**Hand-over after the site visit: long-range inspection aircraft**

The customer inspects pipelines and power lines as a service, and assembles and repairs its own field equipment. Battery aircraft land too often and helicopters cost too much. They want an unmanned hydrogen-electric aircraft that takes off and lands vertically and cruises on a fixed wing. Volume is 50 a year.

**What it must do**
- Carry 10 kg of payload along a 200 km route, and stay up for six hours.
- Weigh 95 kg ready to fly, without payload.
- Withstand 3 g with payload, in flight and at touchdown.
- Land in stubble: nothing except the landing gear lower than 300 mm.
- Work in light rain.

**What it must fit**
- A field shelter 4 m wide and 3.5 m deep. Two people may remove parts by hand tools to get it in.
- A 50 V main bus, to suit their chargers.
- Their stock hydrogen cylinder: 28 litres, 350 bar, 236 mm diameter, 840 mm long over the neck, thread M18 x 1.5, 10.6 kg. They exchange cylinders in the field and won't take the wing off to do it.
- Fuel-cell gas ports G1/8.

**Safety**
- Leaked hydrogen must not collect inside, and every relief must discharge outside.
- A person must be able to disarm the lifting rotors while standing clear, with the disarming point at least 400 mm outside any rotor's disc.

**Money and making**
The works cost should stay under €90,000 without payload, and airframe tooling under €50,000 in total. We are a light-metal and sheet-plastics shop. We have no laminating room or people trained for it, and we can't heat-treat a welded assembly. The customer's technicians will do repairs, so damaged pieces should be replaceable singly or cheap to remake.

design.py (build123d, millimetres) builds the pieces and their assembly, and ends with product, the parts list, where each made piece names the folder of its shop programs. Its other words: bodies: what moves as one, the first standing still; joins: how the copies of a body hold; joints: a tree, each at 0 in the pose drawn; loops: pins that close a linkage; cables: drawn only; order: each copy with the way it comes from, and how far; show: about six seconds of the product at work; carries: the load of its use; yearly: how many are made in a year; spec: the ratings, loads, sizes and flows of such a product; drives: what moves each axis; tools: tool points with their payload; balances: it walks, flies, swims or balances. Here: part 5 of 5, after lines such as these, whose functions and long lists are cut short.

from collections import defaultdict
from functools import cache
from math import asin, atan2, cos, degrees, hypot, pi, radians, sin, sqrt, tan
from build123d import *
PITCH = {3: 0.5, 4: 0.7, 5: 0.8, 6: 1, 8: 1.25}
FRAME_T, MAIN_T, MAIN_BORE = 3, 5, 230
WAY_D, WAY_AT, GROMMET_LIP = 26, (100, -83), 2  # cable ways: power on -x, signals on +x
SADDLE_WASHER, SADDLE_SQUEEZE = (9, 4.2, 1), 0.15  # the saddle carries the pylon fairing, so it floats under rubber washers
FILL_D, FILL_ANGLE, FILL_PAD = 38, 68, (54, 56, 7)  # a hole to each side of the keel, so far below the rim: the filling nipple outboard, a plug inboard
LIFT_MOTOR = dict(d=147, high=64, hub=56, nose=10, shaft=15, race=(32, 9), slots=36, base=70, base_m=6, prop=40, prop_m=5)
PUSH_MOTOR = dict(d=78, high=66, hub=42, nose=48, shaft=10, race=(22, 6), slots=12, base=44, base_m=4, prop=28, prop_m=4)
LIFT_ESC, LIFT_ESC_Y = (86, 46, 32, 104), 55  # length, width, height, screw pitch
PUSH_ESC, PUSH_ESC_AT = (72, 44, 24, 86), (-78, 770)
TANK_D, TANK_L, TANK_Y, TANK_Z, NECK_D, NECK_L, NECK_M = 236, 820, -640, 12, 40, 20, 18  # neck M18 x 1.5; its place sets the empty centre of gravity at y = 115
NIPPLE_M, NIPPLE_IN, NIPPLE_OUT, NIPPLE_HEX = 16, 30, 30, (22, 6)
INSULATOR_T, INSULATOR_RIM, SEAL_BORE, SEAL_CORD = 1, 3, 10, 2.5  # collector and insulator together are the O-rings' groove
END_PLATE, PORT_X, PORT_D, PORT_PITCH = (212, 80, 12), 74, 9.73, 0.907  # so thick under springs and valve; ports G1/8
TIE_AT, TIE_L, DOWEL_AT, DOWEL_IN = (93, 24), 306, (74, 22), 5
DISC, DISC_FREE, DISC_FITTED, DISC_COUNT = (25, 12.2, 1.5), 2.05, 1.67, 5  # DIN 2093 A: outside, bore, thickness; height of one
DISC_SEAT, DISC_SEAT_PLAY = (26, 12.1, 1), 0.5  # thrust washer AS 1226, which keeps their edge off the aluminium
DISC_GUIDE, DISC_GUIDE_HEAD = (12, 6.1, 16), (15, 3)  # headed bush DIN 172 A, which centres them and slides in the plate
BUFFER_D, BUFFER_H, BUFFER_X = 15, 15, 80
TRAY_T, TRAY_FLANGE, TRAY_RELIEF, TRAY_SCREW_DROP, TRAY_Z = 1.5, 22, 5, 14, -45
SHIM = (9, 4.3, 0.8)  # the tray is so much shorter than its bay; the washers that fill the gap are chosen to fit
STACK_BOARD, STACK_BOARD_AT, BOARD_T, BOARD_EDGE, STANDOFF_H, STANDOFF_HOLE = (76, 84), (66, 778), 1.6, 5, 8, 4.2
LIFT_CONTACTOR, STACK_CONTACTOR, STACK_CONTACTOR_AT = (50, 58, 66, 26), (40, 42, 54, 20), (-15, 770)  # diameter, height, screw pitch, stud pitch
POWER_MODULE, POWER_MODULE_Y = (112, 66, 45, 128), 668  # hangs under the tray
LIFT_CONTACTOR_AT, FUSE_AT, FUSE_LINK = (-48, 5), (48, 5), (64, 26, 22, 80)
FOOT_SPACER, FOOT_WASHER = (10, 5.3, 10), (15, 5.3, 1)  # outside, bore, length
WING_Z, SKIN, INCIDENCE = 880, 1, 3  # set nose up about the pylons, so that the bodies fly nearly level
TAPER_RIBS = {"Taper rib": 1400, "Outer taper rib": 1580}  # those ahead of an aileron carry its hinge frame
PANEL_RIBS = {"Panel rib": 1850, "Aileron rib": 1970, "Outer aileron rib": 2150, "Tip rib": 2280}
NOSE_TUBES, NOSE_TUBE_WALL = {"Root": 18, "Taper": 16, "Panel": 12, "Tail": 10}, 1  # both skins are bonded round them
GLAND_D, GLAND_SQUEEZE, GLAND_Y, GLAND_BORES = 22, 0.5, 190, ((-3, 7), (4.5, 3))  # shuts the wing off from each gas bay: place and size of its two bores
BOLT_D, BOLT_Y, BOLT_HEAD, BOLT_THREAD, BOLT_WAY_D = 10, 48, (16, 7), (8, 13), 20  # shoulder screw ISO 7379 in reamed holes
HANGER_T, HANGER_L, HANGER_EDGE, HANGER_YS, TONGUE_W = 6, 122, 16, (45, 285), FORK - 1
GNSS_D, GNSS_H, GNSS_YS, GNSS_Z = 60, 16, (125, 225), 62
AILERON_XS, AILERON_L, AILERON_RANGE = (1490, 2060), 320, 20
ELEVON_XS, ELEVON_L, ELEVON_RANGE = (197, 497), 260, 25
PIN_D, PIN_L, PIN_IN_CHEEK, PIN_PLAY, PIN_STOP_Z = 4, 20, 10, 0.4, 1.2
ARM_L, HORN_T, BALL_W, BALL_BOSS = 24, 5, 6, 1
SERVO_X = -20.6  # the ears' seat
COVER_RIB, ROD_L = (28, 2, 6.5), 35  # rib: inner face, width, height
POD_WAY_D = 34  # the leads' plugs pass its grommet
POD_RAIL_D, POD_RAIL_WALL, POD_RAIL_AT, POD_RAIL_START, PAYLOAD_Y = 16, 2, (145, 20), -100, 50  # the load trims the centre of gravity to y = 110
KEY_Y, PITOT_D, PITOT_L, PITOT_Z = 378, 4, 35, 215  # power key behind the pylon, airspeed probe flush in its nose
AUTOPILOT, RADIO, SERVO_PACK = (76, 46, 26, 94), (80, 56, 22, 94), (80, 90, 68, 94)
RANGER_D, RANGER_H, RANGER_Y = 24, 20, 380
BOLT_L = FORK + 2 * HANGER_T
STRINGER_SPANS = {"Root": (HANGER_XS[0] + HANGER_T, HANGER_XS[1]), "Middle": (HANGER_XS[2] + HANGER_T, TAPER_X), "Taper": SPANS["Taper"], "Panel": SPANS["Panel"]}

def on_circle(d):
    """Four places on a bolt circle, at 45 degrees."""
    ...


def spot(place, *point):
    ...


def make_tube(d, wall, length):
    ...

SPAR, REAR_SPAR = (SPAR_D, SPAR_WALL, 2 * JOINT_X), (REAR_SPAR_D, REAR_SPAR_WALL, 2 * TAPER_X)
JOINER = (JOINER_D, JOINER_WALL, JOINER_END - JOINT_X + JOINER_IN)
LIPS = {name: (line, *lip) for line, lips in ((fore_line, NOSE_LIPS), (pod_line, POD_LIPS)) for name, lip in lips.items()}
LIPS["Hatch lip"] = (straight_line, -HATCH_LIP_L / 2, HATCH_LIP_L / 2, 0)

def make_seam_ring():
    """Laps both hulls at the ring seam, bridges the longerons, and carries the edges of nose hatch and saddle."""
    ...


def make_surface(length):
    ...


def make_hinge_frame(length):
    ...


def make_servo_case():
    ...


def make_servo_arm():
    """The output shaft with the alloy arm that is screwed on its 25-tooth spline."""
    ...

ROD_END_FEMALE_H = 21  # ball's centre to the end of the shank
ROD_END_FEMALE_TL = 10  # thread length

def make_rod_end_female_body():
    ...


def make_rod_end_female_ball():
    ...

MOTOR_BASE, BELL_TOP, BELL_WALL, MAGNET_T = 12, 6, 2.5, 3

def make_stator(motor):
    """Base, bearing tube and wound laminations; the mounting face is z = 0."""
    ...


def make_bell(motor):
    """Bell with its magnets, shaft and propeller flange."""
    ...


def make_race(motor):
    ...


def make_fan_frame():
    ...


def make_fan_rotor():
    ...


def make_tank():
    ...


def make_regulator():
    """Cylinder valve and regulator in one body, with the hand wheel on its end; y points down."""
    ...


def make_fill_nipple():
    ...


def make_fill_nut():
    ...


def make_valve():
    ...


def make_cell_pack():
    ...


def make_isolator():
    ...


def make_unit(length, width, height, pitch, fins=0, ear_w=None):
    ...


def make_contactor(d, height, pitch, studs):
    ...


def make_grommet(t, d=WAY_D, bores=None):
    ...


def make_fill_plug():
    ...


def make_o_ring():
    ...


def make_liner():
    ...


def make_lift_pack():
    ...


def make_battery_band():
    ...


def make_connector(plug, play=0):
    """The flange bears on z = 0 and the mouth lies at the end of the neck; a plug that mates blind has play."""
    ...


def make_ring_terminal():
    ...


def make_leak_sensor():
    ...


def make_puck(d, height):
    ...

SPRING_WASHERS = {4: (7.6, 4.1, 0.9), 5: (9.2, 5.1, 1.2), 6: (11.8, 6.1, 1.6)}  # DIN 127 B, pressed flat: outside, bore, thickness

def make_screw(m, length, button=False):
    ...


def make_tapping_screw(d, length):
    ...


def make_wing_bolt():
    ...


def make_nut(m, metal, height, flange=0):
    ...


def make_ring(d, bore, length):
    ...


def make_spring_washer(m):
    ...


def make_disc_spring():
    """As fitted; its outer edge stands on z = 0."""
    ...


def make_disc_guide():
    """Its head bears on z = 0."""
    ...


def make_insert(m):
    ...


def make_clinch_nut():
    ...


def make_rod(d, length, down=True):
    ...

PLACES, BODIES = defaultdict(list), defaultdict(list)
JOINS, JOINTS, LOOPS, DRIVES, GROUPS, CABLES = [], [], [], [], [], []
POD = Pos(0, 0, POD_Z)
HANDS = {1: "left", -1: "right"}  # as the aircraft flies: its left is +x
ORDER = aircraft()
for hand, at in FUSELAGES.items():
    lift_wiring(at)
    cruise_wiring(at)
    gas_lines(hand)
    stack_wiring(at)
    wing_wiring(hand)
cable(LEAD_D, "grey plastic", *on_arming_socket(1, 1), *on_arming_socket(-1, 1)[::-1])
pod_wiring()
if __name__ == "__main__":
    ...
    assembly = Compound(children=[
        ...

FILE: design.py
        *[at * piece for piece in [make_seam_ring()] for at in PLACES["Seam ring"]],  # Seam ring
        *[at * piece for piece in [make_surface(AILERON_L)] for at in PLACES["Aileron"]],  # Aileron
        *[at * piece for piece in [make_surface(AILERON_L)] for at in PLACES["Aileron outer"]],  # Aileron outer
        *[at * piece for piece in [make_surface(ELEVON_L)] for at in PLACES["Ruddervator"]],  # Ruddervator
        *[at * piece for piece in [make_hinge_frame(AILERON_L)] for at in PLACES["Aileron hinge frame"]],  # Aileron hinge frame
        *[at * piece for piece in [make_hinge_frame(ELEVON_L)] for at in PLACES["Ruddervator hinge frame"]],  # Ruddervator hinge frame
        *[at * piece for piece in [make_servo_case()] for at in PLACES["Servo"]],  # Servo
        *[at * piece for piece in [make_servo_arm()] for at in PLACES["Servo arm"]],  # Servo arm
        *[at * piece for piece in [make_rod_end_female_body()] for at in PLACES["Rod end"]],  # Rod end
        *[at * piece for piece in [make_rod_end_female_ball()] for at in PLACES["Rod end ball"]],  # Rod end ball
        *[at * piece for piece in [make_stator(LIFT_MOTOR)] for at in PLACES["Lift stator"]],  # Lift stator
        *[at * piece for piece in [make_bell(LIFT_MOTOR)] for at in PLACES["Lift bell"]],  # Lift bell
        *[at * piece for piece in [make_race(LIFT_MOTOR)] for at in PLACES["Lift bearing"]],  # Lift bearing
        *[at * piece for piece in [make_stator(PUSH_MOTOR)] for at in PLACES["Pusher stator"]],  # Pusher stator
        *[at * piece for piece in [make_bell(PUSH_MOTOR)] for at in PLACES["Pusher bell"]],  # Pusher bell
        *[at * piece for piece in [make_race(PUSH_MOTOR)] for at in PLACES["Pusher bearing"]],  # Pusher bearing
        *[at * piece for piece in [make_fan_frame()] for at in PLACES["Fan frame"]],  # Fan frame
        *[at * piece for piece in [make_fan_rotor()] for at in PLACES["Fan rotor"]],  # Fan rotor
        *[at * piece for piece in [make_tank()] for at in PLACES["Hydrogen cylinder"]],  # Hydrogen cylinder
        *[at * piece for piece in [make_liner()] for at in PLACES["Cradle liner"]],  # Cradle liner
        *[at * piece for piece in [make_regulator()] for at in PLACES["Regulator"]],  # Regulator
        *[at * piece for piece in [make_fill_nipple()] for at in PLACES["Fill nipple"]],  # Fill nipple
        *[at * piece for piece in [make_fill_nut()] for at in PLACES["Fill nut"]],  # Fill nut
        *[at * piece for piece in [make_valve()] for at in PLACES["Hydrogen valve"]],  # Hydrogen valve
        *[at * piece for piece in [make_cell_pack()] for at in PLACES["Cell pack"]],  # Cell pack
        *[at * piece for piece in [make_isolator()] for at in PLACES["Isolator"]],  # Isolator
        *[at * piece for piece in [make_unit(*LIFT_ESC, 8)] for at in PLACES["Lift controller"]],  # Lift controller
        *[at * piece for piece in [make_unit(*PUSH_ESC, 4)] for at in PLACES["Pusher controller"]],  # Pusher controller
        *[at * piece for piece in [make_unit(*AUTOPILOT)] for at in PLACES["Autopilot"]],  # Autopilot
        *[at * piece for piece in [make_unit(*RADIO)] for at in PLACES["Radio"]],  # Radio
        *[at * piece for piece in [make_unit(*SERVO_PACK)] for at in PLACES["Avionics pack"]],  # Avionics pack
        *[at * piece for piece in [make_unit(*FUSE_LINK)] for at in PLACES["Fuse holder"]],  # Fuse holder
        *[at * piece for piece in [make_contactor(*LIFT_CONTACTOR)] for at in PLACES["Contactor"]],  # Contactor
        *[at * piece for piece in [make_contactor(*STACK_CONTACTOR)] for at in PLACES["Stack contactor"]],  # Stack contactor
        *[at * piece for piece in [make_unit(*POWER_MODULE, 10, 20)] for at in PLACES["Power module"]],  # Power module
        *[at * piece for piece in [make_lift_pack()] for at in PLACES["Lift pack"]],  # Lift pack
        *[at * piece for piece in [make_battery_band()] for at in PLACES["Battery band"]],  # Battery band
        *[at * piece for piece in [make_connector(False)] for at in PLACES["Socket"]],  # Socket
        *[at * piece for piece in [make_connector(True)] for at in PLACES["Plug"]],  # Plug
        *[at * piece for piece in [make_connector(True)] for at in PLACES["Arming plug"]],  # Arming plug
        *[at * piece for piece in [make_connector(False)] for at in PLACES["Panel socket"]],  # Panel socket
        *[at * piece for piece in [make_connector(True, 0.4)] for at in PLACES["Panel plug"]],  # Panel plug
        *[at * piece for piece in [make_ring_terminal()] for at in PLACES["Ring terminal"]],  # Ring terminal
        *[at * piece for piece in [make_leak_sensor()] for at in PLACES["Leak sensor"]],  # Leak sensor
        *[at * piece for piece in [make_puck(GNSS_D, GNSS_H)] for at in PLACES["Satellite receiver"]],  # Satellite receiver
        *[at * piece for piece in [make_puck(RANGER_D, RANGER_H)] for at in PLACES["Height sensor"]],  # Height sensor
        *[at * piece for piece in [make_rod(5, TIE_L)] for at in PLACES["Tie rod"]],  # Tie rod
        *[at * piece for piece in [make_ring(*DISC_SEAT)] for at in PLACES["Thrust washer"]],  # Thrust washer
        *[at * piece for piece in [make_disc_spring()] for at in PLACES["Disc spring"]],  # Disc spring
        *[at * piece for piece in [make_disc_guide()] for at in PLACES["Spring guide"]],  # Spring guide
        *[at * piece for piece in [make_rod(3, ROD_L)] for at in PLACES["Push rod"]],  # Push rod
        *[at * piece for piece in [make_rod(PIN_D, PIN_L, False)] for at in PLACES["Hinge pin"]],  # Hinge pin
        *[at * piece for piece in [make_screw(3, 10)] for at in PLACES["Screw M3x10"]],  # Screw M3x10
        *[at * piece for piece in [make_screw(3, 16)] for at in PLACES["Screw M3x16"]],  # Screw M3x16
        *[at * piece for piece in [make_screw(4, 10)] for at in PLACES["Screw M4x10"]],  # Screw M4x10
        *[at * piece for piece in [make_screw(4, 12)] for at in PLACES["Screw M4x12"]],  # Screw M4x12
        *[at * piece for piece in [make_screw(4, 16)] for at in PLACES["Screw M4x16"]],  # Screw M4x16
        *[at * piece for piece in [make_screw(4, 45)] for at in PLACES["Screw M4x45"]],  # Screw M4x45
        *[at * piece for piece in [make_screw(4, 50)] for at in PLACES["Screw M4x50"]],  # Screw M4x50
        *[at * piece for piece in [make_screw(5, 10)] for at in PLACES["Screw M5x10"]],  # Screw M5x10
        *[at * piece for piece in [make_screw(5, 16)] for at in PLACES["Screw M5x16"]],  # Screw M5x16
        *[at * piece for piece in [make_screw(5, 35)] for at in PLACES["Screw M5x35"]],  # Screw M5x35
        *[at * piece for piece in [make_screw(5, 50)] for at in PLACES["Screw M5x50"]],  # Screw M5x50
        *[at * piece for piece in [make_screw(6, 20)] for at in PLACES["Screw M6x20"]],  # Screw M6x20
        *[at * piece for piece in [make_wing_bolt()] for at in PLACES["Wing bolt"]],  # Wing bolt
        *[at * piece for piece in [make_nut(8, 6, 9.4, 17.9)] for at in PLACES["Flange nut"]],  # Flange nut
        *[at * piece for piece in [make_screw(8, 70)] for at in PLACES["Screw M8x70"]],  # Screw M8x70
        *[at * piece for piece in [make_screw(3, 6, True)] for at in PLACES["Button screw M3x6"]],  # Button screw M3x6
        *[at * piece for piece in [make_screw(4, 10, True)] for at in PLACES["Button screw M4x10"]],  # Button screw M4x10
        *[at * piece for piece in [make_tapping_screw(2.9, 9.5)] for at in PLACES["Tapping screw 2.9x9.5"]],  # Tapping screw 2.9x9.5

        *[at * piece for piece in [make_tapping_screw(4.8, 19)] for at in PLACES["Tapping screw 4.8x19"]],  # Tapping screw 4.8x19
        *[at * piece for piece in [make_nut(3, 2.4, 4)] for at in PLACES["Lock nut M3"]],  # Lock nut M3
        *[at * piece for piece in [make_nut(4, 3.2, 5)] for at in PLACES["Lock nut M4"]],  # Lock nut M4
        *[at * piece for piece in [make_nut(5, 4.7, 6.2)] for at in PLACES["Lock nut M5"]],  # Lock nut M5
        *[at * piece for piece in [make_nut(3, 2.4, 2.4)] for at in PLACES["Jam nut M3"]],  # Jam nut M3
        *[at * piece for piece in [make_ring(*SHIM)] for at in PLACES["Washer M4"]],  # Washer M4
        *[at * piece for piece in [make_tube(10, 2.35, 1)] for at in PLACES["Washer M5"]],  # Washer M5
        *[at * piece for piece in [make_tube(16, 3.8, 1.6)] for at in PLACES["Washer M8"]],  # Washer M8
        *[at * piece for piece in [make_clinch_nut()] for at in PLACES["Clinch nut M4"]],  # Clinch nut M4
        *[at * piece for piece in [make_insert(4)] for at in PLACES["Insert M4x8"]],  # Insert M4x8
        *[at * piece for piece in [make_insert(5)] for at in PLACES["Insert M5x8"]],  # Insert M5x8
        *[at * piece for piece in [make_tube(STANDOFF_HOLE, 0.6, STANDOFF_H)] for at in PLACES["Standoff M3x8"]],  # Standoff M3x8
        *[at * piece for piece in [make_rod(PIN_D, PIN_L, False)] for at in PLACES["Dowel"]],  # Dowel
        *[at * piece for piece in [make_grommet(TRAY_T)] for at in PLACES["Grommet 1.5"]],  # Grommet 1.5
        *[at * piece for piece in [make_grommet(FRAME_T)] for at in PLACES["Grommet 3"]],  # Grommet 3
        *[at * piece for piece in [make_grommet(MAIN_T)] for at in PLACES["Grommet 5"]],  # Grommet 5
        *[at * piece for piece in [make_grommet(HANGER_T)] for at in PLACES["Grommet 6"]],  # Grommet 6
        *[at * piece for piece in [make_grommet(TRAY_T, POD_WAY_D)] for at in PLACES["Pod grommet 1.5"]],  # Pod grommet 1.5
        *[at * piece for piece in [make_grommet(SKIN, GLAND_D + 2 * GLAND_SQUEEZE, GLAND_BORES)] for at in PLACES["Gland"]],  # Gland
        *[at * piece for piece in [make_fill_plug()] for at in PLACES["Fill plug"]],  # Fill plug
        *[at * piece for piece in [make_o_ring()] for at in PLACES["Port seal"]],  # Port seal
        *[at * piece for piece in [make_connector(False)] for at in PLACES["Key socket"]],  # Key socket
        *[at * piece for piece in [make_connector(True)] for at in PLACES["Power key"]],  # Power key
        *[at * piece for piece in [make_tube(PITOT_D, 0.5, PITOT_L)] for at in PLACES["Airspeed probe"]],  # Airspeed probe
        *[at * piece for piece in [make_tapping_screw(2.9, 13)] for at in PLACES["Tapping screw 2.9x13"]],  # Tapping screw 2.9x13
        *[at * piece for piece in [make_ring(*FOOT_SPACER)] for at in PLACES["Foot spacer"]],  # Foot spacer
        *[at * piece for piece in [make_ring(*FOOT_WASHER)] for at in PLACES["Foot washer"]],  # Foot washer
        *[at * piece for piece in [make_ring(*SADDLE_WASHER)] for at in PLACES["Saddle washer"]],  # Saddle washer
        *[at * piece for piece in [make_spring_washer(4)] for at in PLACES["Spring washer M4"]],  # Spring washer M4
        *[at * piece for piece in [make_spring_washer(5)] for at in PLACES["Spring washer M5"]],  # Spring washer M5
        *[at * piece for piece in [make_spring_washer(6)] for at in PLACES["Spring washer M6"]],  # Spring washer M6
    ])


def made(material, finish, *names):
    return {name: {"folder": name.removesuffix(" outer").lower().replace(" ", "_"), "material": material, "finish": finish} for name in names}


def handed(*names):
    return [f"{name} {side}" for name in names for side in HANDS.values()]


def bought(name, material, finish, grams, *threads):
    return {"bought": name, "material": material, "finish": finish, "grams": grams} | ({"threads": list(threads)} if threads else {})


def carbon_tube(d, wall, length):
    grams = round(1.6e-3 * pi * (d - wall) * wall * length)
    return bought(f"pull-wound carbon tube {d} x {d - 2 * wall:g} x {length}, high modulus, 200 GPa", "carbon fibre", "dark grey plastic", grams)


def thread(d, start, end, male=False, pitch=None, at=(0, 0)):
    return {"male": male, "d": d, "pitch": pitch or PITCH[d], "from": [*at, start], "to": [*at, end]}


def motor_parts(kind, motor, name, grams):
    flange = motor["high"] + motor["nose"]
    return {
        f"{kind} stator": bought(name, "copper", "copper", grams[0], *[thread(motor["base_m"], 0, MOTOR_BASE - 1, at=p) for p in on_circle(motor["base"])]),
        f"{kind} bell": bought(name, "aluminium", "black anodised", grams[1], *[thread(motor["prop_m"], flange, flange - 13, at=p) for p in on_circle(motor["prop"])]),
        f"{kind} bearing": bought(name, "steel", "steel", grams[2]),
    }


STANDARDS = {"Screw": "ISO4762", "Button screw": "ISO7380", "Tapping screw": "TAPPING", "Lock nut": "ISO10511", "Jam nut": "ISO4032", "Washer": "ISO7089", "Clinch nut": "CLINCH", "Insert": "INSERT", "Standoff": "STANDOFF"}
WHITE, BLACK = "white paint", "black paint"
SERVO_NAME, FAN_NAME, ROD_END_NAME = "hobby servo standard 65 g, digital, 12 V, 3.2 N m", "axial fan 140 x 38 with brushless motor, 12 V 48 W", "female rod end M3, right-hand, bore 3, 2.4 kN"
CONNECTOR_NAME, KEY_NAME = "keyed push-pull connector 12, 17 poles of 2 A", "keyed push-pull connector 12, 2 poles of 20 A"
PANEL_NAME = "blind-mate connector 12 without latch, 3 floating poles of 5 A"
MODULE_NAME = "fuel cell power module 2.5 kW with its own fan: buck-boost 40 to 80 V in, 50 V out, reverse blocking, battery port and precharged load port fused at 80 A, CAN"
REGULATOR_NAME = (
    "hydrogen cylinder valve with regulator 350 to 0.5 bar: neck seal, hand valve, solenoid 12 V 6 W normally closed, excess-flow valve, fill port,"
    " transducer 0.5 to 4.5 V; thermal relief 110 C, burst disc and outlet relief all lead to its vent port"
)
turning = lambda word, angle: {joint["name"]: angle for joint in JOINTS if joint["name"].endswith(word)}
ailerons = lambda angle: {f"{side} {k} aileron servo": s * angle for s, side in HANDS.items() for k in ("inner", "outer")}

product = {
    "name": "Twin-fuselage hydrogen VTOL aircraft",
    "yearly": 50,
    "pieces": {
        **made("PC", WHITE, "Nose hull", "Nose hatch", "Rear hull", "Saddle", "Stack hatch", "Pod top", "Pod tub", *handed("Cone top", "Upper wing skin", "Lower wing skin", "Upper tail skin", "Lower tail skin")),
        **made("PC", BLACK, *handed("Upper panel skin", "Lower panel skin")),
        **made("PA12", WHITE, "Tail crown", *handed("Tail cuff"), "Centre fairing", "Pylon fairing", "Pod pylon", "Aileron", "Ruddervator", "Servo cover", "Air outlet", "Leg plug", "Leg fairing", "Skid cap"),
        **made("PA12", BLACK, *handed("Winglet"), "Aileron outer", "Servo cover outer", "Leg pad", "Seam ring"),
        **made("PA12", "white plastic", "Aileron hinge frame", "Ruddervator hinge frame", "Lock block", "Cradle", "Plenum", "Hatch lug", "Pod lug", *LIPS, "Filter frame", "Fill boss"),
        **made("beech", BLACK, "Lift propeller CW", "Lift propeller CCW", "Pusher propeller CW", "Pusher propeller CCW"),
        **made("plywood", "plywood", "Wing rib", "Centre rib", "Joint rib", "Root rib", *TAPER_RIBS, *PANEL_RIBS, "Tail rib", "Socket pad"),
        **made("spruce", "spruce", *(f"{span} stringer" for span in STRINGER_SPANS), "Trailing strip", "Short trailing strip"),
        **made("PC", "clear", *(f"{span} nose tube" for span in NOSE_TUBES)),
        **made("stainless steel 316", "stainless steel", "Relief pipe"),
        "Main spar": carbon_tube(*SPAR),
        "Joiner": carbon_tube(*JOINER),
        **made("aluminium 7075-T6", "aluminium", "Rear spar", "Tail spar", "Lock pin", "Main frame", "Hanger", "Pylon block", "Leg block"),
        **made("aluminium 6061-T6", "aluminium", "Nose frame", "Bulkhead", "Motor frame", "Bay frame", "Tail frame", "Firewall", "Pod main frame", "Pod frame", "Longeron", "Payload rail"),
        **made("aluminium 6061-T6", "aluminium", "Motor plate", "Tail socket", "Leg spacer", "Leg sleeve", "Spar sleeve", "Rear spar sleeve", "Skid liner"),
        **made("aluminium 6061-T6", "black anodised", "Lift clamp plate", "Pusher clamp plate", "End plate"),
        **made("aluminium 6061-T6", WHITE, "Leg", "Skid", "Leg gusset"),
        **made("aluminium 5052-H32", "aluminium", "Stack tray", "Battery tray", "Pod tray", "Strap"),
        **made("copper", "gold", "Collector"),
        **made("PET", "white plastic", "Insulator"),
        **made("PA6", "white plastic", "Joiner bush"),
        **made("rubber EPDM", "black rubber", "Foot"),
        **made("foam", "black foam", "Plenum gasket", "Air filter"),
        **made("FR4", "green", "Stack board", "Servo board"),
        **motor_parts("Lift", LIFT_MOTOR, "brushless outrunner motor 147 x 64, 50 V, 80 rpm/V, 171 A, 195 A for 10 s, with Hall sensor", (1010, 680, 25)),
        **motor_parts("Pusher", PUSH_MOTOR, "brushless outrunner motor 78 x 66, 50 V, 150 rpm/V, 2.7 kW", (440, 340, 10)),
        "Servo": bought(SERVO_NAME, "aluminium", "black anodised", 60),
        "Servo arm": bought(SERVO_NAME, "aluminium", "aluminium", 5, thread(3, -SERVO_X - BALL_W / 2, -SERVO_X - BALL_W / 2 - BALL_BOSS - 4.8, at=(0, ARM_L))),
        "Rod end": bought(ROD_END_NAME, "zinc steel", "zinc steel", 4.5, thread(3, -ROD_END_FEMALE_H, ROD_END_FEMALE_TL - ROD_END_FEMALE_H)),
        "Rod end ball": bought(ROD_END_NAME, "bearing steel", "chrome", 1.5),
        "Fan frame": bought(FAN_NAME, "PBT-GF30", "black plastic", 400),
        "Fan rotor": bought(FAN_NAME, "PBT-GF30", "black plastic", 170),
        "Hydrogen cylinder": bought("carbon-wrapped hydrogen cylinder 28 l, 350 bar, neck M18 x 1.5", "carbon fibre", "dark grey plastic", 10600, thread(NECK_M, TANK_L + NECK_L, TANK_L, pitch=1.5)),
        "Regulator": bought(REGULATOR_NAME, "aluminium", "aluminium", 620, thread(NECK_M, 0, 2 - NECK_L, True, 1.5)),
        "Fill nipple": bought("hydrogen filling nipple 350 bar with check valve, filter and dust cap, bulkhead thread M16 x 1.5", "stainless steel 316", "stainless steel", 85, thread(NIPPLE_M, 0, -NIPPLE_IN, True, 1.5)),
        "Fill nut": bought("bulkhead lock nut M16 x 1.5", "stainless steel 316", "stainless steel", 10, thread(NIPPLE_M, 0, NIPPLE_HEX[1], pitch=1.5)),
        "Wing bolt": bought(f"shoulder screw {BOLT_D} x {BOLT_L}, M8, ISO 7379, 12.9", "alloy steel 42CrMo4", "blackened steel", 57, thread(8, -BOLT_L, -BOLT_L - BOLT_THREAD[1], True)),
        "Flange nut": bought("flanged lock nut M8, DIN 6926", "zinc steel", "zinc steel", 7, thread(8, 0, 9.4)),
        "Hydrogen valve": bought("solenoid valve G1/8 with captive face seal and push-in elbow 6, normally closed, 12 V 2 W", "stainless steel 316", "stainless steel", 70, thread(PORT_D, 0, -9, True, PORT_PITCH)),
        "Cell pack": bought("air-cooled PEM fuel cell pack, 72 cells, 72 V open, 47 V 2.4 kW, with thermistor", "graphite", "dark grey plastic", 3400),
        "Cradle liner": bought("self-adhesive EPDM foam strip 30 x 5", "foam", "black foam", 17),
        "Fill plug": bought(f"blind rubber grommet for a hole of {FILL_D} in sheet to 3", "rubber EPDM", "white rubber", 4),
        "Port seal": {"bought": f"ORING {SEAL_BORE}x{SEAL_CORD}", "material": "rubber EPDM"},
        "Dowel": bought(f"glass-epoxy dowel pin {PIN_D} x {PIN_L}", "FR4", "green plastic", 0.5),
        "Foot spacer": bought("aluminium round spacer M5 x 10, plain, outside 10", "aluminium", "plain aluminium", 1.52),
        "Foot washer": bought("large or penny washer ISO7093 M5, 15 x 1, zinc steel", "mild steel", "zinc steel", 1.21),
        "Saddle washer": bought("rubber washer 9 x 4.2 x 1", "rubber EPDM", "white rubber", 0.1),
        **{f"Spring washer M{m}": {"bought": f"spring lock washer M{m}, DIN 127 B, {bore} x {d} x {t}", "material": "zinc steel", "finish": "zinc steel"} for m, (d, bore, t) in SPRING_WASHERS.items()},
        **{f"Grommet {t:g}": bought(f"rubber grommet for a hole of {WAY_D} in sheet of {t:g}", "rubber EPDM", "black rubber", 1) for t in (TRAY_T, FRAME_T, MAIN_T, HANGER_T)},
        f"Pod grommet {TRAY_T:g}": bought(f"rubber grommet for a hole of {POD_WAY_D} in sheet of {TRAY_T:g}", "rubber EPDM", "black rubber", 2),
        "Gland": bought(f"split sealing grommet for a hole of {GLAND_D} in sheet of {SKIN}, for two cables", "rubber EPDM", "black rubber", 2),
        "Isolator": bought("rubber isolator 15 x 15, two studs M4", "rubber", "black rubber", 7, thread(4, 0, -10, True), thread(4, BUFFER_H, BUFFER_H + 10, True)),
        "Lift controller": bought("brushless motor controller 60 V 200 A, CAN, with precharge", "aluminium", "black anodised", 330),
        "Pusher controller": bought("brushless motor controller 60 V 80 A, CAN, with 12 V 10 A converter", "aluminium", "black anodised", 140),
        "Power module": bought(MODULE_NAME, "aluminium", "black anodised", 500),
        "Contactor": bought("sealed contactor 250 A, 500 A peak, coil 36 to 60 V with economiser and suppressor, auxiliary contact 2 A", "PA6-GF30", "black plastic", 260),
        "Stack contactor": bought("sealed contactor 100 A 100 V, coil 12 V 2.4 W", "PA6-GF30", "black plastic", 130),
        "Fuse holder": bought("fuse holder with fuse 300 A 58 V and a tap fused at 2 A", "PA6-GF30", "black plastic", 70),
        "Lift pack": bought("lithium polymer pack 6S 22 Ah 25C, with protection, balancer and thermistor", "lithium polymer", "blue plastic", 2330),
        "Avionics pack": bought("lithium-ion pack 3S4P 20 Ah in a case with screw ears, with protection and thermistor", "lithium-ion", "blue plastic", 920),
        "Battery band": bought("hook-and-loop webbing strap 20 x 500", "fabric", "black fabric", 12),
        "Autopilot": bought("autopilot with inertial unit, barometer and airspeed sensor, 12 V 4 W", "aluminium", "orange paint", 110),
        "Airspeed probe": bought(f"pitot tube {PITOT_D} x {PITOT_L}", "stainless steel 304", "stainless steel", 2),
        "Radio": bought("telemetry radio with aerial, 12 V 6 W", "aluminium", "black anodised", 120),
        "Satellite receiver": bought("satellite receiver with compass, 5 V 1 W", "ABS", "black plastic", 45),
        "Height sensor": bought("laser height sensor, 5 V 1 W", "ABS", "black plastic", 12),
        "Leak sensor": bought("hydrogen leak sensor, 12 V, output 0.5 to 4.5 V", "ABS", "grey plastic", 10, thread(4, 0, 10)),
        "Socket": bought(CONNECTOR_NAME + ", socket", "PA6-GF30", "black plastic", 8),
        "Plug": bought(CONNECTOR_NAME + ", plug", "PA6-GF30", "black plastic", 8),
        "Arming plug": bought(CONNECTOR_NAME + ", bridging plug", "PA6-GF30", "red plastic", 8),
        "Panel socket": bought(PANEL_NAME + ", socket", "PA6-GF30", "black plastic", 8),
        "Panel plug": bought(PANEL_NAME + ", plug", "PA6-GF30", "black plastic", 8),
        "Key socket": bought(KEY_NAME + ", socket", "PA6-GF30", "black plastic", 8),
        "Power key": bought(KEY_NAME + ", bridging plug", "PA6-GF30", "black plastic", 8),
        "Ring terminal": bought("crimp ring terminal M4 for 6 mm2", "copper", "tin", 3),
        "Tie rod": {"bought": f"ROD M5x{TIE_L}"},
        "Thrust washer": bought("hardened thrust washer AS 1226, 12 x 26 x 1", "spring steel", "steel", 3.3),
        "Disc spring": bought(f"disc spring DIN 2093 A, {DISC[0]} x {DISC[1]} x {DISC[2]}, 2930 N, free height {DISC_FREE}", "spring steel 51CrV4", "phosphated, dark grey", 4.4),
        "Spring guide": bought(f"hardened headed drill bush DIN 172 A, {DISC_GUIDE[1]} x {DISC_GUIDE[2]}", "case-hardening steel 16MnCr5", "steel", 12),
        "Push rod": {"bought": f"ROD M3x{ROD_L}"},
        "Hinge pin": {"bought": f"ISO2338 {PIN_D}x{PIN_L}"},
        **{name: {"bought": f"{STANDARDS[kind]} {size}"} for name in PLACES for kind, _, size in [name.rpartition(" ")] if kind in STANDARDS and size[-1].isdigit()},
    },
    "bodies": {"airframe": [], **BODIES},
    "joins": JOINS,
    "joints": JOINTS,
    "loops": LOOPS,
    "drives": DRIVES,
    "tools": [{"on": "Payload rail-1", "at": list(spot(POD, 0, PAYLOAD_Y, POD_RAIL_AT[1])), "payload_kg": 10}],
    "carries": [{"on": ["Payload rail-1", "Payload rail-2"], "newtons": 100}],
    "balances": True,
    "cables": CABLES,
    "order": ORDER,
    "show": [
        {"move": turning("fan", 720) | ailerons(AILERON_RANGE) | turning("ruddervator servo", ELEVON_RANGE), "seconds": 0.8},
        {"move": turning("fan", 1440) | ailerons(-AILERON_RANGE) | turning("ruddervator servo", -ELEVON_RANGE), "seconds": 0.8},
        {"move": turning("fan", 2880) | turning("rotor", 1080) | turning("servo", 0), "seconds": 1.8, "steady": True},
        {"move": turning("fan", 3960) | turning("rotor", 1800) | turning("pusher", 1080) | turning("ruddervator servo", -10), "seconds": 1.4, "steady": True},
        {"move": turning("fan", 5040) | turning("pusher", 2520) | turning("ruddervator servo", 0) | ailerons(10), "seconds": 1.2, "steady": True},
    ],
    "spec": {
        "grams": 95000,
        "volts": 50,  # the bus; the stacks give 47 to 72, and the boards run on 12
        "mates": [["End plate-1", "G1/8"]],
    },
}
